**Kick-off: six-axis robot arm for arc welding**

Builders of small welding cells have asked us for an arm that welds brackets, seat frames and light box frames in shops with one or two robots. Those shops have no robot technician, lose hours when a torch hose snags, and buy on price. We plan 600 arms a year.

What it must do:
- Carry 4 kg at the tool face, and a 10 kg wire feeder on the arm behind the wrist. The feeder's foot takes four M8 screws on 30 x 60 mm.
- Reach 1.5 m from the base axis to the wrist centre.
- Turn its joints, from base to tool, at 130, 140, 140, 320, 380 and 460 °/s.
- Swing at least 300° at the base, and roll the wrist at least 270° about the forearm.
- Return to a point within 0.1 mm.
- Put its front 100 mm, measured back from the tool face, through a 170 mm round opening. The torch hose is 42 mm thick and must not catch on the work.

What it must fit:
- Existing floor plates, with four M16 on a 300 mm square.
- Existing tool adapters, with six M4 on a 68 mm circle.
- The present control cabinet: 400 V, 600 W on average.

Limits:
- At most 190 kg, so that a light shop crane can set it.
- Indoors, 5 to 45 °C, with spatter and grinding dust; IP40.
- ISO 10218-1. No joint may drop when power fails. An overrun of a main joint at full speed may cost a cheap part, but never a casting.
- Cables and hose must be replaceable on site with hand tools.

Factory cost: at most €10,000 per arm, without cabinet and torch. Processes and suppliers are open.

## Design

**The hose decides the layout**

The 170 mm opening and the 42 mm hose come first. If the hose runs outside the wrist, it adds its 42 mm to one side before its bend is counted. With a wrist that reaches 74 mm on its drive side and 44 on the other, that makes 160 mm, and a loop that catches. So the hose goes down the centre line of axes 4 and 6. The forearm's root must then be a tube, and nothing may stand on the centre line from there to the torch.

Between the tube and the wrist I can fork the arm round the hose or carry the wrist on one side. A fork needs a second bearing and boxes the hose in. I take one beam, beside the hose, and leave the other side open so that the hose stays in reach. The price is twist in the beam, which I meet with a box section, though the motors' window opens its far side.

Reach: axis 2 stands 160 ahead of axis 1, the lower arm is 590 long, axis 4 runs 200 above axis 3, and the wrist centre is 723 ahead. 160 + 590 + √(200² + 723²) = 1,500 mm.

**What each joint must hold**

With the arm stretched level, the payload alone puts 4 × 9.81 × 1.54 = 60 N m on axis 2. With the links and the feeder, my mass estimate gives about 510 N m.

- Axis 1 carries no weight. With about 75 kg m² stretched out, 490 N m brings it to 130 °/s in 2.27 × 75 / 490 = 0.35 s.
- Axis 2 has 5 N m × 164 = 820 N m before losses, rated 600, against 510.
- Axis 3 needs roughly 160 N m with the forearm level. The reducer allows 245.
- Axes 4 and 5 see 4 × 9.81 × 0.3 = 12 N m from a load centred 100 ahead of the flange, and 16 to 17 with the wrist and the beam's own offset. They are rated 31 and 27.
- Axis 6 is rated 13 N m. Its gearbox then gives 13 × 26/68 = 5 of its 6 N m.

Axes 1 to 3 get solid cycloidal reducers with their own main bearings, and a motor in line with each. A hollow reducer on axis 1 would let the cables through the middle, but it is dearer and pushes the motor aside on another gear stage. The cost aim settles it: the motor sits on the axis, and the cables loop round the pedestal in a wide drum. Two lanes of a moulded trough keep the loops apart through 340°.

**Turning a tube without play**

Axis 4 has to turn round a hole. A large hollow reducer would do it at a price, so I use a 40:1 planetary gearhead and a spur pair of 51 and 102 teeth, 80:1 in all. The teeth are cut 0.05 thin so that run-out cannot jam them. That leaves 0.1 mm of play at a radius of 63.75, which is 0.1 × 300 / 63.75 = 0.5 mm at a torch 300 off the axis. It would spoil the 0.1 mm target. So the pinion is split, and six springs turn its narrow half against the opposite flanks: 6 × 62 N × 0.023 m × 2 = 17 N m at the axis, about what weight asks at worst. Hard acceleration can still open the play for a moment.

The tube runs in two 100 x 125 angular contact bearings, back to back. They sit in a steel sleeve shrunk into the aluminium gear cover, because bare aluminium would let go of the rings as it warms.

**Driving the wrist past the hose**

Motors 5 and 6 could stand at the elbow, but their shafts would have to nest round the hose inside the tube. I put them in the beam. At 0.9 kg each they cost axis 2 about 21 N m. Both are the 60 mm motor that axis 4 uses, so one type serves three joints, which helps the cost and the spares.

Axis 5 is a belt of 44 to 52 teeth and an 80:1 strain wave unit: (0.48 × 52/44 − 0.1) × 80 × 0.75 = 28 N m. Axis 6 passes through that unit's 21 mm bore on an 8 mm shaft, to a 20:1 right-angle gearbox and a spur pair of 26 and 68 round the hollow flange. Its pinion is split too, with 1.8 N m at the flange. That covers a load centred 45 mm off the axis.

**Castings, sheet and bar**

At 600 a year, sand casting pays for its patterns, die casting does not pay for its tools, and weldments would need fixtures and stress relief. Base, frame and lower arm are ductile iron. The lower arm is a one-sided closed box with 7 mm walls; at axis 2's 1,200 N m peak its bending stress is only about 20 MPa, so stiffness rules. The tube is iron as well, because it expands like its bearings. Elbow, cast covers, beam and tilt housing are A356: one kilogram at the wrist costs axis 2 about 13 N m. Most cast walls have 1.2° of draft, and the main machined faces 2.5 mm of stock.

Brackets, the deck lid, the lead cover and most plates are laser-cut S235. Gears are hobbed from 42CrMo4 and induction-hardened. The guide tube and hose ring, which the hose rubs on, are acetal. Motors, reducers, bearings, seals, belts and sockets are bought. A rubber pad on the frame and a buffer on the arm complete the outside.

**Stops**

Axis 1 stops on a 20 mm pin of soft S355 with a rubber cap. In an overrun at full speed the pin should bend, by some 12 mm on my estimate, and is then replaced. Axes 2 and 3 meet four polyurethane blocks behind the lower arm. All three stops begin 2° beyond the controlled range.

**Cables**

Four 12 mm cables bow round the shoulder, pass two clamps on the lower arm and end at the elbow. There two of them plug into sockets on the rear cover, where the wrist motors' leads begin. These leads lie in a loose coil of about three turns round the guide tube, which axis 4 winds or unwinds by 155/360 = 0.43 of a turn. A notch in the beam, open to the hose's bore, lets them through with their plugs on. Both loops in the base are clamped at each end, so the sockets take no pull.

**Building and servicing it**

Base and trough come first, then the frame with reducer 1, motor 1, reducer and motor 2, and the lower arm. Elbow and wrist are built on the bench. The tube is twisted against the pinion's springs until its wheel enters both halves. Beam, wrist, motors and belts follow, then the arm's cable clamps and the torch. Five numbered buttons on the base release the brakes: one for each of axes 1 to 4, and one for axes 5 and 6, whose brakes share a pair of wires. A single button for all, pressed without a sling, would let every joint drop at once on whoever stands below. A released joint still falls freely, and axis 2 takes the whole arm with it, so the arm must be slung first.

**Check against the brief**

- Payload 4 kg and feeder 10 kg: missed. The other axes' rated torques suffice on paper, but axis 2 needs 510 N m, and common reducers in its 159 mm case give about 410. Either the supplier confirms 610 N m in that case before we order, or axis 2 must get the next larger reducer before release, at more cost and weight. The model doesn't have the larger one. The frame's barrel, the lower arm's hub and the room for the stop blocks would have to be worked out anew round it.
- Reach: met, 1,500 mm.
- Speeds: met on motor speed for five axes, with 4 % or more in hand; the closest is axis 2, at 23.33 × 164 = 3,830 rpm of 4,000. Axis 5 is to be tested, since it has no margin: 63.3 × 80 × 52/44 = 5,990 rpm of 6,000.
- Swing and roll: met, 340° and 310° against 300° and 270°.
- Repeatability: to be tested. There are no encoders on the outputs.
- Opening: met, about 148 mm round the torch axis, for a hole of 170. Hose catching on the work: to be tested, because the hose lies open beside the beam.
- Floor plate, feeder and tool patterns: met, with four M16 holes on a 300 mm square, four M8 on 30 x 60 and six M4 on a 68 mm circle.
- 400 V: the power socket is rated for it, but the motors' winding voltage isn't specified yet and must be fixed in their order. 600 W average: to be tested.
- Mass: met, 171 kg with the torch, of 190 allowed.
- IP40: missed. A 1 mm wire can enter the open hole round motor 1 in the deck lid. Elsewhere it is kept out: drum and frame run 0.6 mm apart, where a gap of 2 mm would let it in, and the outlet's grommet has a hole for each arm cable, where one plain opening would leave over 2 mm beside them. The hole round the motor needs a seal before release, which the model doesn't have. How it closes round the flange, the screw heads and the two cables that rise aslant there has to be worked out.
- 5 to 45 °C, spatter and dust: to be tested.
- ISO 10218-1, brake holding and overruns: to be tested. Every motor has a brake, but its holding torque isn't specified yet. Axis 2 needs at least 510 / 164 = 3.1 N m at the motor, and each brake must be chosen by such a sum before we order.
- Slow sinking of a joint released by hand: missed. While a button is held, the windings of its motors would have to be shorted, so that they brake the fall. Whether the present cabinet can do this, and how fast the arm then sinks, has to be worked out before release; the model has nothing for it.
- Service with hand tools: to be tested on the first arm.
- €10,000: not costed. Prices for the castings, machining, bought units and assembly have to be added up before release. The in-line motor on axis 1, the spur stage on axis 4, the shared wrist motor and sand casting serve the cost aim.

design.py (build123d, millimetres) builds the pieces and their assembly, and ends with product, the parts list, where each made piece names the folder of its shop programs. Part 1 of 5:

FILE: design.py
"""Six-axis hollow-arm arc welding robot: 4 kg, 1.5 m reach.

Each link is drawn in its own frame, as it stands with the lower arm upright and the upper arm level.
A casting is a skin less its cored rooms, with stock on the faces that are then machined.
"""

import functools
import math
from dataclasses import dataclass, replace

from build123d import *


# ---- Axes
SHOULDER = (160, 453)  # axis 2, ahead of axis 1 and above the floor
LOWER_ARM = 590
ELBOW_RISE = 200  # axis 4 above axis 3
UPPER_ARM = 723
WRIST = 200  # wrist centre to tool flange
POSE = (10, -42.5, 44.5, 0, -3, 0)
RANGES = ((-170, 170), (-90, 150), (-100, 80), (-155, 155), (-135, 135), (-200, 200))  # the controller's limits
STOPS = ((-172, 172), (-92, 152), (-102, 82))  # where the hard stops of axes 1 to 3 begin
SPEEDS = (130, 140, 140, 320, 380, 460)

# ---- Materials, foundry and fits
IRON, ALLOY, WROUGHT, STEEL, SHEET, ACETAL = "ductile iron", "aluminium A356", "aluminium 6061-T6", "alloy steel 42CrMo4", "mild steel S235", "acetal (POM)"
DUCTILE, URETHANE, WIRE = "structural steel S355", "TPU", "spring steel"
DRAFT = 1.2
STOCK = 2.5
SLIP = 0.04  # a spigot is this much under its bore
LOOSE = 0.1  # and a large milled one
BOND = 0.06  # room for retaining compound round a bearing's ring
SLIDE = 0.03  # a ground or bonded shaft is this much under its bore
TIGHT = 0.01  # a bearing's pressed seat: k5 on a shaft, K7 in a bore
NIP = 0.1  # a clamped ring stands this much proud
STOP_D, STOP_PRESS, BUMPER_D, BUMPER_L, BUMPER_FLOOR, BUMPER_GRIP = 20, 0.04, 28, 20, 2, 0.4  # the stop pin of axis 1 and its rubber cap
BLOCK_W, BLOCK_H, BLOCK_L, BLOCK_BORE = 38, 21, 36, 10.5  # a stop block of axes 2 and 3
MARK_W, MARK_DEEP, MARK_L = 2, 1.5, 9  # a zero mark
PITCH = {2.5: 0.45, 3: 0.5, 4: 0.7, 5: 0.8, 6: 1, 8: 1.25, 10: 1.5, 12: 1.75, 16: 2}
CLEAR = {2.5: 2.9, 3: 3.4, 4: 4.5, 5: 5.5, 6: 6.6, 8: 9, 16: 18}
CAP_HEAD = {2.5: (4.5, 2), 3: (5.5, 2.5), 4: (7, 3), 5: (8.5, 4), 6: (10, 5), 8: (13, 6), 16: (24, 14)}  # ISO 4762: head, key
BUTTON_HEAD = {4: (7.6, 2.5), 5: (9.5, 3), 6: (10.5, 4)}  # ISO 7380
SPOT_FACE = {2.5: 5, 3: 6, 4: 7.5, 5: 10, 6: 11, 8: 14.5, 16: 32}
CUT = Mode.SUBTRACT


def polar(r, angles, centre=(0, 0)):
    return tuple((centre[0] + r * math.cos(math.radians(a)), centre[1] + r * math.sin(math.radians(a))) for a in angles)


def circle_of(pcd, count, start=0, centre=(0, 0)):
    return polar(pcd / 2, [start + 360 * k / count for k in range(count)], centre)


def corners(du, dv, centre=(0, 0)):
    return tuple((centre[0] + i * du, centre[1] + j * dv) for i, j in ((1, 1), (-1, 1), (-1, -1), (1, -1)))


def spun(spots, angle, centre=(0, 0)):
    c, s = math.cos(math.radians(angle)), math.sin(math.radians(angle))
    return tuple((centre[0] + u * c - v * s, centre[1] + u * s + v * c) for u, v in spots)


def point(axis, spot, s):
    """A spot across an axis is (y, z) for X, (x, z) for Y and (x, y) for Z; s lies along it."""
    u, v = spot
    return {"X": (s, u, v), "Y": (u, s, v), "Z": (u, v, s)}[axis]


def plane(axis, s):
    return {"X": Plane.YZ.offset(s), "Y": Plane.XZ.offset(-s), "Z": Plane.XY.offset(s)}[axis]


def facing(axis, spot, s, way):
    """The place of a part whose own z points along the axis (way 1) or against it (way -1)."""
    return Location(Plane(point(axis, spot, s), x_dir=point(axis, (1, 0), 0), z_dir=point(axis, (0, 0), way)))


@dataclass(frozen=True, eq=False)
class Bolts:
    """A pattern of screws: their heads bear on `seat`, and their threads begin at `face`."""

    axis: str
    spots: tuple
    size: float
    length: int
    seat: float
    face: float
    norm: str = "ISO4762"
    points: int = 1  # the way of a screw that clamps nothing

    @property
    def way(self):
        return math.copysign(1, self.face - self.seat or self.points)

    @property
    def floor(self):
        return self.seat + self.way * (self.length + 3.5 * PITCH[self.size])

    def clearance(self):
        return rods(self.axis, self.spots, CLEAR[self.size], self.seat - self.way * 4, self.face + self.way * 0.01)

    def spot_faces(self, depth):
        return rods(self.axis, self.spots, SPOT_FACE[self.size], self.seat - self.way * depth, self.seat)

    def tapped(self, floor=None):
        return rods(self.axis, self.spots, self.size, self.face, self.floor if floor is None else floor)

    def threads(self, floor=None):
        return [thread(self.size, point(self.axis, s, self.face), point(self.axis, s, self.floor if floor is None else floor)) for s in self.spots]

    def places(self):
        return [facing(self.axis, s, self.seat, -self.way) for s in self.spots]


@dataclass(frozen=True)
class Mark:
    """A zero mark, milled from one spot to another; the two marks of an axis line up at its zero."""

    axis: str
    spots: tuple
    top: float
    floor: float

    def groove(self):
        return prism(self.axis, slot(self.spots, MARK_W), self.top + math.copysign(1, self.top - self.floor), self.floor)


def thread(d, start, end, male=False, pitch=None):
    return {"male": male, "d": d, "pitch": pitch or PITCH[d], "from": list(start), "to": list(end)}


@dataclass(frozen=True)
class Motor:
    """An AC servomotor: its face at z = 0, the shaft below it."""

    side: int
    length: int
    flange: int
    spigot: int
    pcd: int
    shaft: int
    reach: int
    wall: int
    extra: int = 0  # more stator

    def at(self, share):
        return round(share * (self.length - self.extra)) + self.extra * (share > 0.2)


@dataclass(frozen=True)
class Reducer:
    """A three-crank cycloidal reducer: its output face at z = 0, the motor above it."""

    flange: int
    pcd: int
    screw: int
    body: int
    carrier: int
    seat: int
    cluster: tuple
    ratio: int
    disc: float

    @property
    def case_spots(self):
        return circle_of(self.pcd, 16, 11.25)

    def carrier_spots(self, turn=0):
        return tuple(s for k in range(3) for s in spun(self.cluster, turn + 120 * k))


@dataclass(frozen=True)
class Gear:
    module: float
    teeth: int

    @property
    def radius(self):
        return self.module * self.teeth / 2

    @property
    def tip(self):
        return self.module * (self.teeth + 2)

    def angle(self, arc):
        return math.degrees(arc / self.radius)


@dataclass(frozen=True)
class Springs:
    """The coil springs of a split pinion. Each lies half in a pocket of the pinion and half in one of its sprung half."""

    gear: Gear
    count: int
    r: float
    start: int
    wire: float
    outer: float
    coils: int
    free: float
    pocket: tuple  # long, wide, deep, corner radius

    @property
    def fitted(self):
        return round(self.pocket[0] - (SPRUNG_LEAD - 2 * BACKLASH) * self.r / self.gear.radius, 2)

    def angles(self, lag=0):
        return [self.start + 360 * k / self.count - self.gear.angle(lag) for k in range(self.count)]

    def pockets(self, face, way, lag=0):
        long, wide, deep, corner = self.pocket
        return [prism("Z", [(*p, corner) for p in spun(corners(wide / 2, long / 2, (self.r, 0)), a)], face, face + way * deep) for a in self.angles(lag)]

    def places(self, face):
        return [Rot(0, 0, a) * facing("Y", (self.r, face), -self.fitted / 2, 1) for a in self.angles(SPRUNG_LEAD / 2 - BACKLASH)]


@dataclass(frozen=True)
class Stop:
    """Two stop blocks, back to back on a lug behind the lower arm; their faces are radial to the axis."""

    z: int
    middle: int
    spread: int  # from the middle to a face, in degrees
    r: int
    root: int  # where the draft of the faces that they meet begins

    def face(self, way):
        return self.middle + way * self.spread

    @property
    def flank(self):
        return BLOCK_L - (self.root - ARM_BACK) * math.tan(math.radians(DRAFT))

    def lug(self):
        return [(*spun([(self.r + way * s * (BLOCK_W / 2 + 2), -way * self.flank)], self.face(way), (0, self.z))[0], 2) for way in (1, -1) for s in (-1, 1)]

    def places(self):
        return [Pos(0, 0, self.z) * Rot(0, -self.face(way), 0) * Pos(self.r, ARM_BACK, -way * self.flank) * Rot(-way * DRAFT, 0, 0) * facing("Z", (0, BLOCK_H / 2), 0, way) for way in (1, -1)]


# ---- Drives
LARGE = Motor(side=104, length=200, flange=12, spigot=80, pcd=130, shaft=19, reach=34, wall=6)
LONG = replace(LARGE, length=217, extra=17)  # axis 2: a quarter more stator
SMALL = Motor(side=60, length=74, flange=6, spigot=40, pcd=63, shaft=8, reach=30, wall=4)
SMALL_PLUGS, SMALL_PLUG = (-12, 12), (14, 18, 46, 70)  # angled plugs for power and signals: width, how far they stand off, mouth, back
MAIN = Reducer(159, 145, 6, 130, 118, 44, polar(45, (64, 81.3, 98.7, 116)) + polar(29.5, (74, 106)), 164, 12.5)
THIRD = Reducer(133, 123, 5, 108, 100, 42, polar(42.5, (62, 80.7, 99.3, 118)), 149, 10)
CASE_FACE, CASE_END, MOTOR_FACE = 22, 62, 84  # from a reducer's output face
CRANK_R, CRANK_D, CRANK_GEAR, INPUT_D, GEAR_ROOM = 32, 14, 35, 28, 102
INPUT_BOLT = Bolts("Z", ((0, 0),), 6, 16, MOTOR_FACE - LARGE.reach - 4, MOTOR_FACE - LARGE.reach)
# Each tooth is hobbed BACKLASH thin, which is more than run-out and centres can use up. The pinions are split: springs turn the narrow half,
# whose teeth lead by SPRUNG_LEAD when it is free, against the wheel's other flanks, and so take out the play.
# In mesh the pockets of the two halves stand at least a wire apart, so that each end of a spring bears on one half only.
BACKLASH, SPRUNG_LEAD = 0.05, 1.5
WHEEL_4, PINION_4, GEARHEAD_RATIO = Gear(1.25, 102), Gear(1.25, 51), 40
WHEEL_6, PINION_6, GEARBOX_RATIO = Gear(1, 68), Gear(1, 26), 20
SPRINGS_4 = Springs(PINION_4, 6, 23, 30, wire=1, outer=5.5, coils=6, free=14.3, pocket=(12, 7, 2.8, 1))  # 62 N each: 17 N m at axis 4, more than the rated load asks
SPRINGS_6 = Springs(PINION_6, 3, 7.3, 60, wire=0.7, outer=3.5, coils=5, free=7.6, pocket=(7, 4.2, 1.8, 0.75))  # 31 N each: 1.8 N m at the flange
HUB_D, HUB_L, HUB_SLIT, HUB_SCREW = 24, 8, 1, 7.5  # the slit clamp hub on the input of gearhead and gearbox
WAVE_RATIO = 80

# ---- Base
FOOT, FOOT_TOP, FOOT_RELIEF, FOOT_PAD = 177, 30, 5, 104
BASE_PARTING = 13
DRUM_D, DRUM_TOP, DRUM_WALL = 327, 176, 10
NECK_HALF, NECK_TOP = 124, 125
BOX_REAR, BOX_FRONT, BOX_HALF, BOX_TOP = -297, -208, 143, 162
BOX_MOUTH = (112, 36, 140)  # half width, bottom, top
PEDESTAL, PEDESTAL_D, PILOT = 168, 136, 3
STOP_BOSS = (-212, -150, 13.5, 172)  # rear, front, half width, top
STOP_RIBS = (-203, -169)
DRAIN, DRAIN_SEAT, DRAIN_D, DRAIN_PITCH = (-160, -85), NECK_TOP - 2, 12, 1.5  # the capped valve that drains reducer 1
DRAIN_HOSE, DRAIN_WAY, DRAIN_WAY_D = 8, (0, 90), 12  # through the pedestal's wall
BUTTONS, BUTTON_D, BUTTON_SEAT = tuple((-252, 80 - 40 * k) for k in range(5)), 22, BOX_TOP - 2  # for axes 1, 2, 3, 4, and 5 with 6
BOX_HOLES, BOX_TAPS = ((-284, -105), (-232, -105)), 16
FOOT_HOLES, FOOT_SEAT, FOOT_WASHER = corners(150, 150), FOOT_TOP - 3, 3
FOOT_PINS, FOOT_PIN_D = ((116, -154), (116, 154)), 6
MARK_BASE = Mark("Z", ((0, -165), (0, -160.5)), DRUM_TOP, DRUM_TOP - MARK_L)
ANCHOR_L = FOOT_SEAT + FOOT_WASHER  # as far as the floor; the site's screws go on 30 into the foundation
CARRIER_1 = Bolts("Z", MAIN.carrier_spots(), 8, 35, PEDESTAL - 20, PEDESTAL)

COVER_REAR, COVER_WALL = -376, 7
COVER_SECTION = ((132, 28, 3), (133, 136, 2), (128, 140, 2), (128, 146, 2), (132, 150, 2), (132, 160))
VISOR = (-391, 139, 156)  # rear edge, half width, underside
COVER_BOLTS = Bolts("X", corners(117, 52, (0, 86)), 8, 90, COVER_REAR + 2, BOX_REAR)
COVER_INSIDE = COVER_REAR + COVER_WALL
POWER_SOCKET, POWER_WINDOW = (58, 66), (76, 36)
POWER_BOLTS = Bolts("X", corners(44, 16, POWER_SOCKET), 4, 10, COVER_REAR - 4, COVER_REAR)
SIGNAL_SOCKET, SIGNAL_D = (58, 118), 23
SIGNAL_BOLTS = Bolts("X", corners(13, 13, SIGNAL_SOCKET), 3, 8, COVER_REAR - 3, COVER_REAR)
BOARD_AT, BOARD_SIZE, BOARD_CORNER, BOARD_T = (-45, 104), (100, 70), 3, 1.6
BOARD_HOLES = corners(45, 30)
BOARD_SEAT = COVER_INSIDE + 10
BOARD_BOLTS = Bolts("X", corners(*BOARD_HOLES[0], BOARD_AT), 3, 8, BOARD_SEAT + BOARD_T, BOARD_SEAT)
EARTH_BOLT, TERMINAL_L = Bolts("X", ((0, 147),), 5, 10, BOX_REAR - 1, BOX_REAR), 18  # on the unpainted face
RESOLVER_PLUGS = tuple((-32.5 + 13 * k, 22) for k in range(6))
BUS_PLUG, BATTERY_PLUG = (-36, -18), (30, -25)
BATTERY_AT = (-52, 46)
BATTERY_BOLTS = Bolts("X", tuple((BATTERY_AT[0] + s * 36, BATTERY_AT[1]) for s in (-1, 1)), 3, 8, BOARD_SEAT + 2, BOARD_SEAT)
CABLE_D, DECK_CABLE_D, LEAD_D, EARTH_D = 12, 10, 6.5, 3.5
STRAP_T, STRAP_W, STRAP_END, STRAP_HOLES = 2, 20, 34, 26
TWIN_L, TWIN_W, TWIN_H, TWIN_HOLES, TWIN_GRIP = 34, 16, 15, 9, 0.3  # a twin clamp for the cables of motors 1 and 2
DRUM_FLOOR = 18
TROUGH_BORE, TROUGH_T, TROUGH_TOP, TROUGH_DRAFT = 178, 3, 154, 0.5
TROUGH_WALLS, TROUGH_ROOT, TROUGH_GATE = (100, 117.5, 147), 4, (40, 104)  # radii of its walls, their thickness at the floor; half angle and top of the way in
TROUGH_BOLTS = Bolts("Z", polar(93.5, (0, 115, 245)), 4, 10, DRUM_FLOOR + TROUGH_T, DRUM_FLOOR, "ISO7380")
SHELF_T, SHELF_TOP, SHELF_X, SHELF_Y = 3, 48, (-278, -262), (-30, 90)  # the harness bracket: the line of its clamps, its front edge, its ends
SHELF_STRAP, SHELF_TWIN = (SHELF_X[0], 52), (SHELF_X[0], -8)
SHELF_BOLTS = Bolts("X", ((-10, 30), (70, 30)), 5, 12, BOX_REAR - SHELF_T, BOX_REAR)
SHELF_STRAP_BOLTS = Bolts("Z", polar(STRAP_HOLES, (90, 270), SHELF_STRAP), 5, 12, SHELF_TOP + STRAP_T, SHELF_TOP)  # into lock nuts
SHELF_TWIN_BOLT = Bolts("Z", (SHELF_TWIN,), 5, 25, SHELF_TOP + TWIN_H, SHELF_TOP)

# ---- Frame
SKIRT_D, SKIRT_BOTTOM = 340, DRUM_TOP + 0.6  # a running gap that keeps a 1 mm wire out
DECK_R, DECK_UNDER, DECK_FLOOR, DECK_TOP, DECK_FAR, DECK_FRONT, DECK_WALL = 220, 227, 236, 267, 98, 8, 8
LID_T, LID_HOLE = 2, 170
LID_LIP, LID_LIP_Y = 24, (-215, -94)  # bent up along the outlet
SEAT_1, SEAT_1_D, MOTOR_1 = PEDESTAL + MAIN.seat, 170, PEDESTAL + MOTOR_FACE
HUB_FACE = -97  # both output faces that carry the lower arm
SEAT_2, MOTOR_2 = HUB_FACE + MAIN.seat, HUB_FACE + MOTOR_FACE
COLUMN_NEAR, COLUMN_FAR, BARREL_D = -73, 38, 190
BARREL_RING, BARREL_FACE, BARREL_LUGS = 180, COLUMN_NEAR - 2.5, (28, 43)
LUG_UNDER, REAR_LUG_UNDER = 207, 189
STOP_1, STOP_1_TIP, STOP_1_L = (188, 0), 155, 82
STOP_2 = Stop(0, 90, 33, 103, 0)
BUTTRESS_HEAD = (84, 124, STOP_2.face(1) - STOPS[1][0], STOP_2.face(-1) - STOPS[1][1] + 360)  # the blocks of axis 2 meet its ends
MARKS_FRAME = (Mark("Z", ((0, -174), (0, -169.5)), SKIRT_BOTTOM, SKIRT_BOTTOM + MARK_L), Mark("Y", polar(93, (0,), SHOULDER) + polar(78, (0,), SHOULDER), BARREL_FACE, BARREL_FACE + MARK_DEEP))
COLUMN_FRONT = ((233, 280), (254.5, 445))
COLUMN = ((66, 222), (206, 222, 10), (*COLUMN_FRONT[0], 40), COLUMN_FRONT[1], (66, 453))
COLUMN_ROOM = ((76, 244, 8), (200, 244, 20), (222, 284, 20), (231, 362, 10), (76, 362, 10))
BUTTRESS = (((84, 372), (143, 372), (139, 304), (209, 232), (190, 212), (84, 212)), ((86, 366), (128, 366), (125, 295), (181, 222), (178, 216), (86, 216)), -96)
BUTTRESS_ROOT = ((82, 260), (211.5, 260), (211.5, 232), (191, 210.5), (82, 210.5))
FIN = ((70, 480), (76, 556, 20), (100, 582, 8), (120, 556, 60), (176, 540), (160, 480))
OUTLET_AT, OUTLET_TILT, OUTLET_HALF, OUTLET_T = (57, 260), 30, 44, 2
OUTLET_LOW, OUTLET_HIGH = (-DECK_R, 10), (-107, 54)  # y of a flange, and where the slope meets it
OUTLET_WINDOW, OUTLET_PLATE_HALF, OUTLET_SLIT = (-172, 38, 34), OUTLET_HALF - 2, 1
GROMMET_T = 2.3  # the grommet's flange, squeezed between plate and frame
OUTLET_SPREAD, GROMMET_LEAN = 1.15, 12.8  # the arm cables stand this much wider apart in the grommet, and lean by this angle there
GROMMET_BOLTS = Bolts("Z", corners(25, 21), 4, 10, OUTLET_T / 2, -OUTLET_T / 2 - 2, "ISO7380")  # square to the slope
OUTLET_BOLTS = Bolts("Y", spun([(u, 0) for u in (-32, -7, 7, 32)], -OUTLET_TILT, OUTLET_AT), 5, 10, OUTLET_LOW[0] - OUTLET_T, OUTLET_LOW[0], "ISO7380")
OUTLET_TOP_BOLTS = Bolts("Y", spun([(u, 66) for u in (-32, 32)], -OUTLET_TILT, OUTLET_AT), 6, 12, OUTLET_HIGH[0] - OUTLET_T, OUTLET_HIGH[0])
LID_BOLTS = Bolts("Z", polar(207, (165, 200, 234, 266)) + ((-93, -24),), 5, 10, DECK_TOP + LID_T, DECK_TOP, "ISO7380")
CASE_1 = Bolts("Z", MAIN.case_spots, 6, 35, PEDESTAL + CASE_FACE, SEAT_1)
CASE_2 = Bolts("Y", spun(MAIN.case_spots, 0, SHOULDER), 6, 35, HUB_FACE + CASE_FACE, SEAT_2)
MOTOR_PAD, MOTOR_SEAT, MOTOR_2_SEAT, SEAT_RELIEF = 140, 141, 156, 4
MOTOR_1_BOLTS = Bolts("Z", circle_of(LARGE.pcd, 4, 45), 8, 25, MOTOR_1 + LARGE.flange, MOTOR_1)
MOTOR_2_BOLTS = Bolts("Y", circle_of(LARGE.pcd, 4, 45, SHOULDER), 8, 25, MOTOR_2 + LARGE.flange, MOTOR_2)
PAD_AT, PAD_SIZE, PAD_CORNER = (-26, 342), (42, 104, 3), 8
PLUG_D, PLUG_L = 10, 8  # DIN 906 M10 x 1
OIL_1, OIL_2 = (-62, 0), polar(62, (90, 270), SHOULDER)  # filler of reducer 1; filler and drain of reducer 2

# ---- Lower arm
ARM_PARTING, ARM_NEAR, ARM_BACK, ARM_WALL = -108, -151, -98, 7
ARM_HALF = ((20, 68), (578, 53))  # height, half width
ARM_HUB, ARM_SEAT, ARM_HUB_D = -123, -121.5, (134, 138)
POCKET_2, POCKET_3 = (0, 38), (0, LOWER_ARM - 38)
ARM_SLOT, ARM_PORTS, ARM_HOLD_D = (305, 98, 36), (170, 400), 6.75
STOP_3, LUG_WALL = Stop(LOWER_ARM, 270, 30, 91, -53), 12  # the arm's back is this thick under each lug
MARKS_ARM = [Mark("Y", ((d / 2 + 4, z), (d / 2 - 1.5, z)), ARM_HUB, ARM_HUB + MARK_L) for z, d in zip((0, LOWER_ARM), ARM_HUB_D)]
CARRIER_2 = Bolts("Y", MAIN.carrier_spots(), 8, 40, ARM_SEAT, HUB_FACE)
CARRIER_3 = Bolts("Y", spun(THIRD.carrier_spots(180), 0, (0, LOWER_ARM)), 8, 40, ARM_SEAT, HUB_FACE)
LINER_T, LINER_L, LINER_SQUEEZE = 1.5, 28, 0.15  # rubber between the cables and each clamp
BRACKET_SEAT, BRACKET_T, BRACKET_RISE, BRACKET_REACH, BRACKET_HALF = ARM_NEAR - 3, 3, 12, 36, 40
BRACKET_HOLES, BRACKET_LOBE, BRACKET_CORNER = 31, 18, 5
DECK_CLAMP, DECK_CLAMP_TURN, DECK_CLAMP_SEAT = (-75, -132), 49, DECK_FLOOR + 2  # under the lid: it takes the pull of the loop in the base
DECK_STRAP_BOLTS = Bolts("Z", polar(STRAP_HOLES, (DECK_CLAMP_TURN, DECK_CLAMP_TURN + 180), DECK_CLAMP), 5, 10, DECK_CLAMP_SEAT + STRAP_T, DECK_CLAMP_SEAT)
DECK_TWIN, DECK_TWIN_TURN = (-88, 56), 125
DECK_TWIN_BOLT = Bolts("Z", (DECK_TWIN,), 5, 25, DECK_CLAMP_SEAT + TWIN_H, DECK_CLAMP_SEAT)
CLAMPS = ((246, -1), (440, 1))  # height of a bracket's foot, and the way that its platform points
PLATFORM = BRACKET_SEAT - BRACKET_RISE - BRACKET_T
BRACKET_BOLTS = Bolts("Y", tuple((s * BRACKET_HOLES, z) for z, _ in CLAMPS for s in (-1, 1)), 8, 16, BRACKET_SEAT - BRACKET_T, BRACKET_SEAT)
ARM_EARTH = Bolts("Y", ((0, 398),), 5, 10, BRACKET_SEAT - 1, BRACKET_SEAT)  # on the bare top of a boss, behind the cables
STRAP_BOLTS = Bolts("Y", tuple((s * STRAP_HOLES, z + w * BRACKET_REACH) for z, w in CLAMPS for s in (-1, 1)), 5, 12, PLATFORM - STRAP_T, PLATFORM)  # into lock nuts
BUFFER_AT, BUFFER_SEAT, BUFFER_SIZE = (-116, 416), 59, (30, 66, 15)
BUSH_D, BUSH_GRIP, BUSH_L, BUSH_FLANGE, BUFFER_WEB = 7, 0.3, 3.5, 10, 4  # steel bushes take the screws' pull
BUFFER_BOLTS = Bolts("X", tuple((BUFFER_AT[0], BUFFER_AT[1] + s * 16) for s in (-1, 1)), 5, 12, BUFFER_SEAT + BUSH_L + 1, BUFFER_SEAT)
BLOCK_BOLT = Bolts("Z", ((0, 0),), 5, 12, BUSH_L + 1, 0)

# ---- Elbow
AXIS_4 = (0, ELBOW_RISE)
ELBOW_NEAR, ELBOW_FAR, ELBOW_TOP, ELBOW_WALL = -55, 81, 163, 9
ELBOW_SIDE = ((146, ELBOW_TOP), (0, ELBOW_TOP, 6), (-52, 111, 70), (-75, 50, 70), (-75, 0), (46, -60), (146, 22))
ELBOW_BEVEL = 8  # along the near edge of its underside
ELBOW_BOSS_D, ELBOW_BOSS = 152, -68
STOP_3_TOP = ARM_BACK + 3
CURVED_LUG, LUG_POCKET = (74, 112, STOP_3.face(1) + STOPS[2][1] - 360, 62), (86, 101, 29, 55)  # the forward stop of axis 3
EAR = (69, 92, 116, STOP_3.face(-1) + STOPS[2][0])  # its rear stop
CLIP_BOLT = Bolts("Y", ((-7, 80),), 5, 10, ELBOW_BOSS + 1, ELBOW_BOSS + 1, "ISO7380")  # blanks a thread for a customer's cable clip
MARK_ELBOW = Mark("Y", ((78, 0), (65, 0)), ELBOW_BOSS, ELBOW_BOSS + MARK_DEEP)
SEAT_3, MOTOR_3 = HUB_FACE + THIRD.seat, HUB_FACE + MOTOR_FACE
CASE_3 = Bolts("Y", THIRD.case_spots, 5, 30, HUB_FACE + CASE_FACE, SEAT_3)
MOTOR_3_BOLTS = Bolts("Y", circle_of(LARGE.pcd, 4, 45), 8, 25, MOTOR_3 + LARGE.flange, MOTOR_3)
CASE_REAR, CASE_BACK, CASE_FLOOR, SPLIT, CASE_FRONT, PLATE_FRONT = 125, 138, 150, 163, 216, 222
CASE_D, CASE_LEDGE, SUMP_HALF, SUMP_BOTTOM = 180, 178, 64, 25
COVER_SEAT, COVER_D = 178, 154
GEARHEAD_AT = (0, ELBOW_RISE - WHEEL_4.radius - PINION_4.radius)
GEARHEAD_PILOT, GEARHEAD_SEAT, GEARHEAD_FLANGE, MOTOR_4 = 75, 42, 6, 92
GEARHEAD_OUT, GEARHEAD_RECESS, GEARHEAD_PCD = 40, 20, 31.5  # its output flange, after ISO 9409-1
GEARHEAD_BOLTS = Bolts("X", circle_of(90, 4, 45, GEARHEAD_AT), 5, 16, CASE_FLOOR + GEARHEAD_FLANGE, CASE_FLOOR)
MOTOR_4_BOLTS = Bolts("X", circle_of(SMALL.pcd, 4, 45, GEARHEAD_AT), 4, 12, MOTOR_4 - SMALL.flange, MOTOR_4)
GEARHEAD_HUB, GEARHEAD_PLUG = MOTOR_4 + 5, 36.5  # where its clamp hub begins, and the top of the plug over the screw
GEARHEAD_CLAMP = Bolts("X", ((HUB_SCREW, GEARHEAD_HUB + HUB_L / 2),), 3, 10, 4, -HUB_SLIT / 2)
SPLIT_BOLTS = Bolts("X", polar(82.5, (0, 58, 122, 180), AXIS_4), 6, 30, COVER_SEAT, SPLIT)
SUMP_BOLTS = Bolts("X", ((-36, 42), (36, 42)), 6, 35, SPLIT + 23, SPLIT)
COVER_FACE, CHIN = CASE_FRONT - NIP, 62  # below CHIN the cover slopes back, and the harness passes there
SPLIT_DOWELS, COVER_DOWEL_D = polar(82.5, (25, 155), AXIS_4), 6.05
TAIL_HALF, TAIL_END = 28, 60
PLATE_BOLTS = Bolts("X", (*polar(77, (76, 104, 256, 284), AXIS_4), (-13, 70), (13, 70)), 5, 16, PLATE_FRONT, COVER_FACE)
PLATE_D, PLATE_BORE = 146, 116
REAR_FACE, REAR_FLANGE, REAR_FLAT, REAR_STEP = 80, 8, ELBOW_TOP + 2, ELBOW_TOP + 7
REAR_BOLTS = Bolts("X", polar(63, (0, 90, 195), AXIS_4), 5, 16, CASE_REAR - REAR_FLANGE, CASE_REAR)
GLANDS, GLAND_D, GLAND_PITCH = ((103, ELBOW_RISE + 17), (103, ELBOW_RISE - 17)), 16, 1.5  # power, signals
GLAND_INSIDE, GLAND_SEAT, GLAND_FACE, GLAND_HOLE, GLAND_NUT = 44, 54, 24, 16.2, (19, 3)  # each socket goes in from inside, and has a nut outside
GLAND_BODY, GLAND_OUTLET = (18, 28), 32  # its angled body: diameter and end; where its leads leave
LEAD_SOCKETS = ((15, 18), (12, 14))  # thread of the plug, length outside
FEEDER_HOLES = corners(15, 30, (45, 5))  # M8, for the 10 kg arm load, clear of the rear cover
ELBOW_CLAMP, ELBOW_CLAMP_TILT, ELBOW_CLAMP_SEAT = (192, 61), 55, -SUMP_HALF - 1
ELBOW_STRAP_BOLTS = Bolts("Y", polar(STRAP_HOLES, (ELBOW_CLAMP_TILT, ELBOW_CLAMP_TILT + 180), ELBOW_CLAMP), 5, 12, ELBOW_CLAMP_SEAT - STRAP_T, ELBOW_CLAMP_SEAT)
MOTOR_3_BOSS, OIL_3, OIL_4 = 60, MOTOR_3 - 13, (42, 76)  # filler and drain of reducer 3 lie at this y; the drain of the gear case
SEAT_BEVEL = 1  # cast round the seat of motor 3, so that facing leaves no sharp edge
FILLER_4, FILLER_4_TOP = (186, 0), ELBOW_RISE + 90
FRONT_BEARING = (100, 125, 13, CASE_FRONT - 13)  # bore, outside, width, x
REAR_BEARING = (*FRONT_BEARING[:3], FRONT_BEARING[3] - FRONT_BEARING[2])  # the two stand back to back, and are preloaded when their inner rings are clamped
SLEEVE_D, SLEEVE_SHRINK, SLEEVE_LIP, SLEEVE_REAR = 135, 0.09, 119, REAR_BEARING[3] - 3  # their steel seat; it stays tight in the cover to 60 K warmer
SLEEVE_CLOSURE = 0.035  # its bore closes by this much as the cover cools
SLEEVE_WALL, SLEEVE_WALL_BORE = SLEEVE_REAR - 5, 126  # the shoulder behind it
SEAL_4, SEAL_4_LIP, REAR_RING_D = (80, 95, 8, 141), 86, 111
SEAL_4_LEAD_IN = (75.5, 4)  # on the shaft, which goes in against the lip: diameter after DIN 3760, length
GUIDE = (50, 55, 66, 4, 343)  # bore, outside, screw circle of its flange, the flange's thickness, front end
GUIDE_FLANGE_D, GUIDE_PLAY, GUIDE_STEP = 76, 0.2, 0.4
LEAD_SLEEVE, LEAD_SLEEVE_D, LEAD_SLEEVE_PRESS = (134, 206), 71, 0.08
LEAD_WAYS, LEAD_WAY_TOP = (30, -30), 33.3  # its two slots, each for a pair of leads, which it squeezes on the guide tube
COIL_R, COIL_X, COIL_TURNS = 37.5, (242, 312), 2.5  # the leads' coil, which winds and unwinds with axis 4
GUIDE_BOLTS = Bolts("X", polar(33, (90, 205, 335), AXIS_4), 4, 10, REAR_FACE - GUIDE[3], REAR_FACE, "ISO7380")

# ---- Upper arm
WHEEL_4_X, WHEEL_4_PILOT, WHEEL_4_SEAT, WHEEL_4_GAP = (160, 179), 83, 176, 0.3  # its web stands off the shaft's shoulder, so that its screws clamp the bearings
WHEEL_4_PRESS = 0.03  # between the ground pilot and the ground bore
WHEEL_BOLTS = Bolts("X", circle_of(92, 8), 5, 25, WHEEL_4_X[0], WHEEL_4_SEAT)
WHEEL_DOWEL, WHEEL_DOWEL_D, WHEEL_DOWEL_L = polar(46, (22.5,)), 5, 20
SHAFT_REAR, SHAFT_BORE, TUBE_REAR, TUBE_FRONT, TUBE_D, TUBE_MOUTH, RING_SEAT = 138, 72, 232, 345, (134, 122), 86, 122
BEAM_FLANGE, BEAM_BORE, BEAM_SPIGOT, BEAM_RECESS, BEAM_SEAT_EDGE = 357, 52, 3, 76, -17
BEAM_BOLTS = Bolts("X", polar(51, (120, 150, 180, 210, 240, 12, 348)), 6, 25, BEAM_FLANGE, TUBE_FRONT)
BEAM_DOWEL, BEAM_DOWEL_L, SEAM_DEEP = polar(51, (60,)), 16, 0.5
TUBE_BOLT = Bolts("Z", ((239, 0),), 4, 6, 66, 66, "ISO7380", -1)  # blanks a thread for a customer's fitting
TUBE_BOLT_FACE, TUBE_BOLT_FLOOR = 9, 53
BEAM_FAR, BEAM_WALL, WRIST_NEAR, WRIST_D = 121, 6, 72, 110
BEAM_NEAR, BEAM_STEP = 37, (586, 604)
BEAM_ROWS = ((352, 26, 66, 56), *((x, BEAM_NEAR, BEAM_FAR + STOCK, half) for x, half in ((408, 51), (478, 48), (BEAM_STEP[0], 49), (BEAM_STEP[1], 55), (UPPER_ARM, WRIST_D / 2))))  # x, near, far, half height
BEAM_NOSE = ((608, 64), (652, 20))  # ahead of this line the tilt housing swings past
LEAD_NOTCH, LEAD_ROW = (14, 42, 15.5, 5), 37  # open to the hose's bore, so that the leads go in with their plugs on: from, to, half width, corner
LEAD_NOTCH_END, LEAD_SEAT, LEAD_COVER_T, LEAD_COVER_END = 378, 28, 2, 394
LEAD_COVER_BOLTS = Bolts("Y", ((387, -8), (387, 8)), 4, 10, LEAD_SEAT - LEAD_COVER_T, LEAD_SEAT, "ISO7380")
KEY_HOLES, KEY_PLUG_D, KEY_PLUG_L, KEY_PITCH = BEAM_BOLTS.spots[5:], 12, 10, 1.5  # the two inner screws go in straight through these; DIN 906 plugs
KEY_HOLE_X = (BEAM_NOSE[1][0] + 1, BEAM_NOSE[1][0] - 14)
MARK_BEAM = Mark("Y", ((UPPER_ARM, 58), (UPPER_ARM, 47)), WRIST_NEAR - 0.5, WRIST_NEAR - 0.5 + MARK_DEEP)
WAVE_OUT, WAVE_SEAT, WAVE_IN = 68, 87, 119.5
WAVE_FLANGE, WAVE_BODY, WAVE_OUT_D, WAVE_BORE, WAVE_IN_D = 97, 78, 70, 21, 34
WAVE_BOLTS = Bolts("Y", circle_of(88, 12, 15, (UPPER_ARM, 0)), 3, 14, WAVE_SEAT - 8, WAVE_SEAT)
PULLEY_TEETH, PULLEY_5_TEETH, BELT_PITCH, BELT_W, PULLEY_W = 44, 52, 3, 9, 13
BELTS = ((396, PULLEY_5_TEETH, 132.5), (600, PULLEY_TEETH, 146.5))  # length, teeth of the driven pulley, y of the middle


def pitch_radius(teeth):
    return teeth * BELT_PITCH / (2 * math.pi)


def pulley_d(teeth):
    return 2 * pitch_radius(teeth) - 0.76


def belt_centres(length, teeth):
    free = length - (PULLEY_TEETH + teeth) * BELT_PITCH / 2
    return (free + math.sqrt(free**2 - 8 * pitch_radius(teeth - PULLEY_TEETH) ** 2)) / 4


WRIST_MOTORS = tuple(UPPER_ARM - belt_centres(length, teeth) for length, teeth, _ in BELTS)
WINDOW = (WRIST_MOTORS[1] - 51, WRIST_MOTORS[0] + 36, 31.5)  # the motors go in with their plugs on
PLATE_T, PLATE_HALF, PLATE_SLOTS = 4, (35, 41), (22, 36.5)
WRIST_MOTOR_BOLTS = [Bolts("Y", circle_of(SMALL.pcd, 4, 45, (x, 0)), 4, 10, BEAM_FAR - SMALL.flange, BEAM_FAR) for x in WRIST_MOTORS]
MOTOR_PLATE_BOLTS = [Bolts("Y", corners(*PLATE_SLOTS, (x, 0)), 4, 10, BEAM_FAR + PLATE_T, BEAM_FAR) for x in WRIST_MOTORS]
PULLEY_END = 137.5
PULLEY_BOLTS = Bolts("Y", circle_of(27.5, 6, 0, (UPPER_ARM, 0)), 3, 20, PULLEY_END - 3.5, WAVE_IN)
PIVOT_D, PIVOT_BEARING = 8, (8, 16, 5)
BELT_COVER = ((414, 47, 14), (BEAM_STEP[0], 49), (BEAM_STEP[1], 54), (UPPER_ARM + 54, 54, 53.9))  # half its outline
BELT_COVER_TOP = 159
BELT_COVER_BOLTS = Bolts("Y", tuple((x, s * z) for x, z in ((430, 36), (660, 43), (UPPER_ARM + 33, 33)) for s in (-1, 1)), 4, 40, BELT_COVER_TOP - 6, BEAM_FAR)
BEAM_TAPS = BEAM_FAR - 13
HATCH, HATCH_SEAT = (622, 648, 30), BEAM_NEAR - 2
BEAM_RIBS = ((405, 414, 36), (610, 617, 38))  # across the near face: from, to, half height
BEAM_PADS = (((354, -50), (356, -59, 2), (398, -59, 4), (406, -46)), ((586, -45), (600, -61, 6), (648, -61, 60), (700, -53), (700, -45)))  # under it
BEAM_POCKETS = (((564, 26, 4), (604, 26, 4), (604, 39, 4), (564, 39, 4)), ((574, -40, 3.5), (582, -40, 3.5), (582, -26, 3.5), (574, -26, 3.5)))  # cored behind its two bosses, to keep the wall even
WRIST_PLUG = (630, 14)  # the wrist drives are greased for life, so this plug only closes a hole into the dry motor room

# ---- Wrist
GEARBOX_Y, GEARBOX_HALF, GEARBOX_END, SHIM_T = WHEEL_6.radius + PINION_6.radius, 16, 128, 0.5
GEARBOX_TOP = GEARBOX_Y + GEARBOX_HALF
TILT_NEAR, TILT_LEDGE, TILT_HUB_D, TILT_STEP = 24, GEARBOX_TOP - SHIM_T, 86, 36
TILT_RIM = WAVE_OUT + 2  # round the reducer's output
TILT_ARM = ((20, 34), (115, 29), (171, 28, 10))
NOSE, NOSE_D, RING_REAR = (137, 190), (89, 84), 115
TILT_BOLTS = Bolts("Y", polar(29, (52, 90, 128, 180, 232, 270, 308)), 5, 45, TILT_NEAR + 6, WAVE_OUT)  # four stand 7 degrees off, clear of the pocket
GEARBOX_PLATE, GEARBOX_PLATE_T = (TILT_STEP + 0.5, 169, 28), 5
GEARBOX_PLATE_BOLTS = Bolts("Y", corners(54, 22, (102, 0)), 4, 12, GEARBOX_TOP + GEARBOX_PLATE_T, TILT_LEDGE, "ISO7380")
GEARBOX_BOLTS = Bolts("Y", corners(28, 10.5, (92, 0)), 4, 12, GEARBOX_TOP + GEARBOX_PLATE_T, GEARBOX_TOP, "ISO7380")
WHEEL_6_X, NOSE_ROOM, NOSE_LIP, FLANGE_BORE = (145, 155), 71.5, 144, 50
PINION_6_X, SPRUNG_6_X = (WHEEL_6_X[0], 151.5), (151.5, 155.5)
GEARBOX_HUB = GEARBOX_TOP - 0.4 - HUB_L
GEARBOX_CLAMP = Bolts("X", ((HUB_SCREW, GEARBOX_HUB + HUB_L / 2),), 3, 10, -4, HUB_SLIT / 2)
PINION_BEARING, LUG_X, LUG_HALF, LUG_BORE = (8, 19, 6, 157), (156, 163), 11.5, 16  # ahead of the pinion's free end
NOSE_BEARING, NOSE_PRESS = (60, 76, 8, 168), 0.03  # its two pressed seats take up its clearance and preload it
REAR_SEAL_6, SEAL_6 = (55, 63, 5, NOSE_LIP - 5), (65, 73, 5, 182)
NUT_D, NUT_PITCH, NUT_THREAD, NUT_NOSE, NUT_BORE, NUT_SLOT = 78, 1, (178, 189.5), 75.5, 70, (4, 2)  # the bearing nut
NUT_RELIEF = (NUT_D + 0.3, 175.5, NUT_THREAD[0])
FLANGE_FLOOR, FLANGE_D, FLANGE_RECESS = 186, 79, (61, 4)
SHAFT_6_END = FLANGE_FLOOR - NIP  # so that the flange clamps the bearing's inner ring
FLANGE_BOLTS = Bolts("X", circle_of(55, 8), 2.5, 16, WRIST - FLANGE_RECESS[1], SHAFT_6_END)
SHAFT_DOWEL, SHAFT_DOWEL_D, SHAFT_DOWEL_L = polar(27.5, (22.5,)), 2.5, 10
MARKS_TILT = (Mark("Y", ((0, 47), (0, 42.9)), TILT_RIM, TILT_RIM - MARK_L), Mark("X", ((0, 46), (0, 42.2)), NOSE[1], NOSE[1] - 6))
MARK_FLANGE = Mark("Z", ((0, 43), (0, FLANGE_D / 2)), WRIST, WRIST - 6)
MOUNT_END, MOUNT_D, MOUNT_THREAD, MOUNT_PITCH, MOUNT_NOSE = 218, 78, 60, 1, 226
MOUNT_RELIEF, TORCH_KEY, UNION_END = (58.4, 1.6), (5, 4), 233
MOUNT_BOLTS = Bolts("X", circle_of(68, 6), 4, 16, WRIST + 11, WRIST)
MOUNT_DOWEL, MOUNT_FLOOR = polar(34, (90,)), MOUNT_BOLTS.floor
RING_BOLTS = Bolts("X", polar(40, (90, 180, 270)), 3, 20, NOSE[0] - 14, NOSE[0])
HOSE_D = 42
NECK_D, NECK_START, NECK_BEND, NECK_R, NECK_ANGLE, NECK_RUN = 16, 322, 356, 90, 35, 52
HOLDER_L, NOZZLE_D, TORCH_TIP = 22, 20, 106
NECK_STUD, NOZZLE_THREAD = (12, 12), (16, 20)  # fine threads of the tip holder and the gas nozzle: size, length

# ---- Where the links stand
AT = {"base": Location()}
AT["frame"] = Rot(0, 0, POSE[0])
AT["lower arm"] = AT["frame"] * Pos(SHOULDER[0], 0, SHOULDER[1]) * Rot(0, POSE[1], 0)
AT["elbow"] = AT["lower arm"] * Pos(0, 0, LOWER_ARM) * Rot(0, POSE[2], 0)
AT["upper arm"] = AT["elbow"] * Pos(0, 0, ELBOW_RISE) * Rot(POSE[3], 0, 0)
AT["wrist"] = AT["upper arm"] * Pos(UPPER_ARM, 0, 0) * Rot(0, POSE[4], 0)
AT["flange"] = AT["wrist"] * Rot(POSE[5], 0, 0)
OUTLET = Pos(OUTLET_AT[0], 0, OUTLET_AT[1]) * Rot(0, OUTLET_TILT, 0)

# ---- Sketches and plain features


def outline(points):
    """A closed outline through (u, v), or (u, v, radius) where a corner is rounded."""
    ends = []
    for before, here, after in zip([points[-1], *points], points, [*points[1:], points[0]]):
        p = Vector(*here[:2])
        a, b = (Vector(*before[:2]) - p).normalized(), (Vector(*after[:2]) - p).normalized()
        r, half = here[2] if len(here) > 2 else 0, math.radians(a.get_angle(b)) / 2
        ends.append((p + a * r / math.tan(half), p + (a + b).normalized() * (r / math.sin(half) - r), p + b * r / math.tan(half)) if r else (p,))
    edges = []
    for here, after in zip(ends, ends[1:] + ends[:1]):
        edges += [Edge.make_three_point_arc(*here)] if len(here) > 1 else []
        edges.append(Edge.make_line(here[-1], after[0]))
    return Face(Wire(edges))


def rect(u0, u1, v0, v1, r=0):
    return ((u0, v0, r), (u1, v0, r), (u1, v1, r), (u0, v1, r))


def around(centre, du, dv, r=0):
    return tuple((*c, r) for c in corners(du, dv, centre))


def both_sides(half, flip=0):
    """An outline from one half of it, mirrored in u (flip 0) or in v (flip 1)."""
    return (*half, *(tuple(-c if k == flip else c for k, c in enumerate(p)) for p in half[::-1]))


def sector(r0, r1, a0, a1, centre=(0, 0), corner=3):
    """The outline of a part of a ring."""
    bow = lambda r: (*polar(r / math.cos(math.radians(a1 - a0) / 2), ((a0 + a1) / 2,), centre)[0], 0.7 * r)
    (p0, p1), (q0, q1) = ([(*p, corner) for p in polar(r, (a0, a1), centre)] for r in (r0, r1))
    return (p0, q0, bow(r1), q1, p1, bow(r0))


def slot(spots, wide):
    """The outline of a slot along u or v, between two spots."""
    (u0, u1), (v0, v1), r = *(sorted(pair) for pair in zip(*spots)), wide / 2
    return rect(u0 - r, u1 + r, v0 - r, v1 + r, r - 0.01)


def prism(axis, points, start, end, draft=0, edge=0):
    """An outline extruded along an axis; it narrows by the draft toward its end, whose edge may be rounded."""
    way = Vector(point(axis, (0, 0), math.copysign(1, end - start)))
    face = plane(axis, start) * outline(points)
    with BuildPart() as made:
        extrude(face if face.normal_at().dot(way) > 0 else -face, amount=abs(end - start), taper=draft)
        if edge:
            fillet(made.faces().sort_by(Axis((0, 0, 0), way))[-1].edges(), edge)
    return made.part


def turned(axis, profile, spot=(0, 0), arc=360):
    """A closed profile of (diameter, place along the axis[, corner radius]), revolved."""
    along = point(axis, (0, 0), 1)
    across = Vector(point(axis, (1, 0), 0))
    section = Plane(point(axis, spot, 0), x_dir=across, z_dir=across.cross(Vector(along))) * outline([(d / 2, *rest) for d, *rest in profile])
    with BuildPart() as made:
        revolve(section, Axis(point(axis, spot, 0), along), arc)
    return made.part


def rod(axis, spot, d, start, end, draft=0, edge=0):
    tip = d - 2 * abs(end - start) * math.tan(math.radians(draft))
    return turned(axis, ((0, start), (d, start), (tip, end, edge), (0, end)), spot)


def rods(axis, spots, d, start, end, draft=0, edge=0):
    return [rod(axis, s, d, start, end, draft, edge) for s in spots]


def ring(axis, inside, outside, start, end, spot=(0, 0)):
    return turned(axis, ((inside, start), (outside, start), (outside, end), (inside, end)), spot)


def mouth(axis, spot, d, face, way, c=0.5):
    """The lead-in of a bore that goes in from a face."""
    return turned(axis, ((0, face - way * 0.5), (d + 2 * c + 1, face - way * 0.5), (d - 1, face + way * (c + 0.5)), (0, face + way * (c + 0.5))), spot)


def above(axis, s, way=1):
    """All that a facing cut at s takes away."""
    return prism(axis, rect(-1000, 1000, -1000, 1000), s, s + way * 30)


def gear_outline(gear):
    """Involute teeth of 20 degrees, the first on +x."""
    base, root, tip = gear.radius * math.cos(math.radians(20)), gear.radius - 1.25 * gear.module, gear.tip / 2
    involute = lambda r: math.tan(a := math.acos(min(base / r, 1))) - a
    half = lambda r: math.degrees((math.pi * gear.module - 2 * BACKLASH) / (4 * gear.radius) + involute(gear.radius) - involute(r))
    radii, step, edges = [root + (tip - root) * k / 4 for k in range(5)], 360 / gear.teeth, []
    for k in range(gear.teeth):
        up, down = ([polar(r, (k * step + s * half(r),))[0] for r in radii] for s in (-1, 1))
        edges += [Edge.make_spline([Vector(p) for p in up]), Edge.make_line(up[-1], down[-1]), Edge.make_spline([Vector(p) for p in down[::-1]])]
        edges.append(Edge.make_line(down[0], polar(root, ((k + 1) * step - half(root),))[0]))
    return Face(Wire(edges))


def bent(path, thickness, radius):
    """The section of a strip whose middle runs along path."""
    sides = ([], [])
    for k, p in enumerate(path):
        ways = [(Vector(*b) - Vector(*a)).normalized() for a, b in zip(path[max(k - 1, 0):k + 1], path[max(k - 1, 0) + 1:k + 2])]
        normals = [Vector(-w.Y, w.X) for w in ways]
        mitre = (normals[0] + normals[-1]) / (1 + normals[0].dot(normals[-1]))
        turn = ways[0].cross(ways[-1]).Z
        for side, s in zip(sides, (1, -1)):
            q = Vector(*p) + mitre * (s * thickness / 2)
            side.append((q.X, q.Y, 0 if len(ways) == 1 else radius + thickness * (turn * s < 0)))
    return (*sides[0], *sides[1][::-1])


def lofted(axis, sections):
    """A ruled loft through (place along the axis, outline)."""
    with BuildPart() as made:
        loft([plane(axis, s) * outline(points) for s, points in sections], ruled=True)
    return made.part


# ---- Base


@functools.cache
def base_skin():
    foot, relief = around((0, 0), FOOT, FOOT, 27), both_sides(((FOOT_PAD + 8, -4), (FOOT_PAD - 5, FOOT_RELIEF, 4)))
    x0, x1, half, top = STOP_BOSS
    with BuildPart() as skin:
        add(prism("Z", foot, BASE_PARTING, -STOCK, DRAFT))
        add([prism(axis, relief, -200, 200) for axis in "XY"], mode=CUT)  # leaves four pads
        add(prism("Z", foot, BASE_PARTING, FOOT_TOP, DRAFT, 3))
        add(turned("Z", ((0, 20), (DRUM_D + 16, 20), (DRUM_D + 16, FOOT_TOP - 1), (DRUM_D, FOOT_TOP + 1, 5), (DRUM_D - 5.4, DRUM_TOP + STOCK), (0, DRUM_TOP + STOCK))))
        add(prism("Z", rect(BOX_FRONT - 12, -60, -NECK_HALF, NECK_HALF, 8), BASE_PARTING, NECK_TOP, DRAFT, 6))
        add(prism("Z", rect(BOX_REAR - 5.5, BOX_FRONT, -BOX_HALF, BOX_HALF, 10), BASE_PARTING, BOX_TOP, DRAFT, 5))
        add(prism("Z", rect(x0, x1, -half, half, 6), NECK_TOP - 5, top, 2, 3))
        add(rods("Z", [(x, s * (half - 3)) for x in STOP_RIBS for s in (-1, 1)], 13, NECK_TOP - 5, top - 1, 2, 2))
    return skin.part


@functools.cache
def base_rooms():
    """The ring in which the harness loops, its way to the box, and the hollow of the pedestal."""
    inner, half, low, high = DRUM_D - 2 * DRUM_WALL, *BOX_MOUTH
    with BuildPart() as rooms:
        add(turned("Z", ((172, DRUM_FLOOR, 3), (inner, DRUM_FLOOR, 3), (inner - 6, 190), (0, 190), (0, PEDESTAL + PILOT + STOCK), (PEDESTAL_D, PEDESTAL + PILOT + STOCK), (PEDESTAL_D, 150))))
        add(prism("X", rect(-half, half, 23, NECK_TOP - 10, 8), BOX_FRONT - 20, -100))
        add(prism("X", rect(-BOX_HALF + 12, BOX_HALF - 12, 23, BOX_TOP - 9, 8), BOX_REAR + 22, BOX_FRONT - 12, edge=5))
        add(prism("X", rect(-half + 2, half - 2, low, high, 16), BOX_REAR - 20, BOX_REAR + 24))
        add(turned("Z", ((0, -10), (156, -10), (113, CARRIER_1.seat - 1.5, 3), (0, CARRIER_1.seat - 1.5))))
    return rooms.part


def make_base():
    with BuildPart() as base:
        add(base_skin())
        add(base_rooms(), mode=CUT)
        add([above("Z", 0, -1), above("Z", DRUM_TOP), above("X", BOX_REAR, -1)], mode=CUT)
        add(rod("Z", (0, 0), PEDESTAL_D + 10, PEDESTAL + PILOT, DRUM_TOP), mode=CUT)
        add([rod("Z", (0, 0), MAIN.carrier, PEDESTAL, DRUM_TOP), mouth("Z", (0, 0), MAIN.carrier, PEDESTAL + PILOT, -1)], mode=CUT)
        add(CARRIER_1.clearance() + CARRIER_1.spot_faces(4), mode=CUT)
        add(rods("Z", FOOT_HOLES, CLEAR[16], -5, FOOT_TOP) + rods("Z", FOOT_HOLES, SPOT_FACE[16], FOOT_SEAT, FOOT_TOP + 5), mode=CUT)
        add(rods("Z", FOOT_PINS, FOOT_PIN_D, -5, FOOT_TOP + 1) + [MARK_BASE.groove()], mode=CUT)
        add([rod("Z", DRAIN, 26, DRAIN_SEAT, NECK_TOP + 5), rod("Z", DRAIN, DRAIN_D, NECK_TOP - 14, NECK_TOP)], mode=CUT)
        add([rod("Z", (0, 0), SPOT_FACE[8], CARRIER_1.seat - 4, CARRIER_1.seat), rod("Z", (0, 0), PLUG_D, CARRIER_1.seat, PEDESTAL), rod("X", DRAIN_WAY, DRAIN_WAY_D, -86, -56)], mode=CUT)
        add(rods("Z", BUTTONS, 34, BUTTON_SEAT, BOX_TOP + 5) + rods("Z", BUTTONS, BUTTON_D, BOX_TOP - 12, BOX_TOP), mode=CUT)
        add(rods("Z", BOX_HOLES, 8, BOX_TOP - BOX_TAPS, BOX_TOP + 1), mode=CUT)  # M8, for a customer's fittings
        add(COVER_BOLTS.tapped() + EARTH_BOLT.tapped() + SHELF_BOLTS.tapped() + TROUGH_BOLTS.tapped(), mode=CUT)
    return base.part


def trough_gate():
    half, top = TROUGH_GATE
    return prism("Z", ((0, 0), *polar(DRUM_D, (180 - half, 180 + half))), DRUM_FLOOR, top, 3)


def make_cable_trough():
    """Two smooth lanes in which the loops of axis 1 roll: the inner for motors 1 and 2, the outer for the arm."""
    floor, root = DRUM_FLOOR + TROUGH_T, TROUGH_ROOT / 2
    tip = root - (TROUGH_TOP - floor) * math.tan(math.radians(TROUGH_DRAFT))
    walls = [(2 * (r + s * half), z, corner) for r in TROUGH_WALLS for s, half, z, corner in ((-1, root, floor, 0.7), (-1, tip, TROUGH_TOP, 0.6), (1, tip, TROUGH_TOP, 0.6), (1, root, floor, 0.7))]
    with BuildPart() as trough:
        add(turned("Z", ((TROUGH_BORE, DRUM_FLOOR), (TROUGH_BORE, floor), *walls[:-1], (walls[-1][0], DRUM_FLOOR))))
        add([trough_gate(), *rods("Z", TROUGH_BOLTS.spots, CLEAR[TROUGH_BOLTS.size], DRUM_FLOOR, floor)], mode=CUT)
    return trough.part


SHELF_PATH = ((BOX_REAR - SHELF_T / 2, 24.5), (BOX_REAR - SHELF_T / 2, SHELF_TOP - SHELF_T / 2), (SHELF_X[1], SHELF_TOP - SHELF_T / 2))


def make_harness_bracket():
    """Holds the fixed end of both loops, in the mouth of the box."""
    with BuildPart() as bracket:
        add(prism("Y", bent(SHELF_PATH, SHELF_T, SHELF_T), *SHELF_Y))
        add(SHELF_BOLTS.clearance() + rods("Z", SHELF_STRAP_BOLTS.spots + SHELF_TWIN_BOLT.spots, CLEAR[5], SHELF_TOP - SHELF_T, SHELF_TOP), mode=CUT)
    return bracket.part


@functools.cache
def connector_cover_skin():
    rear, half, under = VISOR
    with BuildPart() as skin:
        add(prism("X", both_sides(((122, 16, 6), *COVER_SECTION)), BOX_REAR + STOCK, COVER_REAR - STOCK, DRAFT))
        add(prism("X", rect(-half, half, under - 2.5, BOX_TOP + 0.5), BOX_REAR + STOCK, rear, 1))
    return skin.part


@functools.cache
def connector_cover_rooms():
    with BuildPart() as rooms:
        add(prism("X", both_sides(((117, 23, 8), (126, 32, 8), (126, 130, 8), (120, 138, 8), (120, 153, 8))), BOX_REAR + 10, COVER_INSIDE, DRAFT, 3))
        for y, z in COVER_BOLTS.spots:  # bosses, webbed into the corners
            add(prism("X", around((y + math.copysign(10, y), z + math.copysign(10, z - 86)), 19, 19, 9), COVER_INSIDE - 1, BOX_REAR + 11), mode=CUT)
        add(rods("X", BOARD_BOLTS.spots + BATTERY_BOLTS.spots, 11, COVER_INSIDE - 1, BOARD_SEAT + 1.5, 8), mode=CUT)
    return rooms.part


def make_connector_cover():
    with BuildPart() as cover:
        add(connector_cover_skin())
        add(connector_cover_rooms(), mode=CUT)
        add(above("X", BOX_REAR), mode=CUT)
        add(prism("X", rect(-140, 140, 0, VISOR[2] - 12), COVER_REAR, COVER_REAR - 4), mode=CUT)
        add([prism("X", around(POWER_SOCKET, POWER_WINDOW[0] / 2, POWER_WINDOW[1] / 2, 6), COVER_REAR - 4, COVER_INSIDE + 1), rod("X", SIGNAL_SOCKET, SIGNAL_D, COVER_REAR - 4, COVER_INSIDE + 1)], mode=CUT)
        add(POWER_BOLTS.tapped(COVER_INSIDE + 1) + SIGNAL_BOLTS.tapped(COVER_INSIDE + 1), mode=CUT)
        add(COVER_BOLTS.clearance() + COVER_BOLTS.spot_faces(8), mode=CUT)
        for bolts in (BOARD_BOLTS, BATTERY_BOLTS):
            add(rods("X", bolts.spots, 12, BOARD_SEAT, BOARD_SEAT + 3) + bolts.tapped(), mode=CUT)
    return cover.part


def make_measurement_board():
    """Excites and reads the six resolvers, and counts their turns."""
    with BuildPart() as board:
        with BuildSketch():
            RectangleRounded(*BOARD_SIZE, BOARD_CORNER)
            with Locations(*BOARD_HOLES):
                Circle(1.6, mode=CUT)
        extrude(amount=BOARD_T)
    return board.part


# ---- Frame


def deck_plan(inset=0):
    """The deck, seen from above: a sector with a straight far side."""
    with BuildSketch() as plan:
        Circle(DECK_R - inset)
        add(outline(rect(-250, DECK_FRONT - inset, -250, DECK_FAR - inset)), mode=Mode.INTERSECT)
    return plan.sketch


def outlet_duct():
    (low, w0), (high, w1) = OUTLET_LOW, OUTLET_HIGH
    with BuildPart() as duct:
        add(prism("Y", rect(-OUTLET_HALF - 3, OUTLET_HALF + 3, -16, 104, 5), -58, low - STOCK, DRAFT))
        add(prism("X", ((low - 9, w0 - 5), (high - 2, w1 - 2), (high - 2, 78), (-74, 105), (low - 9, 105)), -60, 60), mode=CUT)
    return OUTLET * duct.part
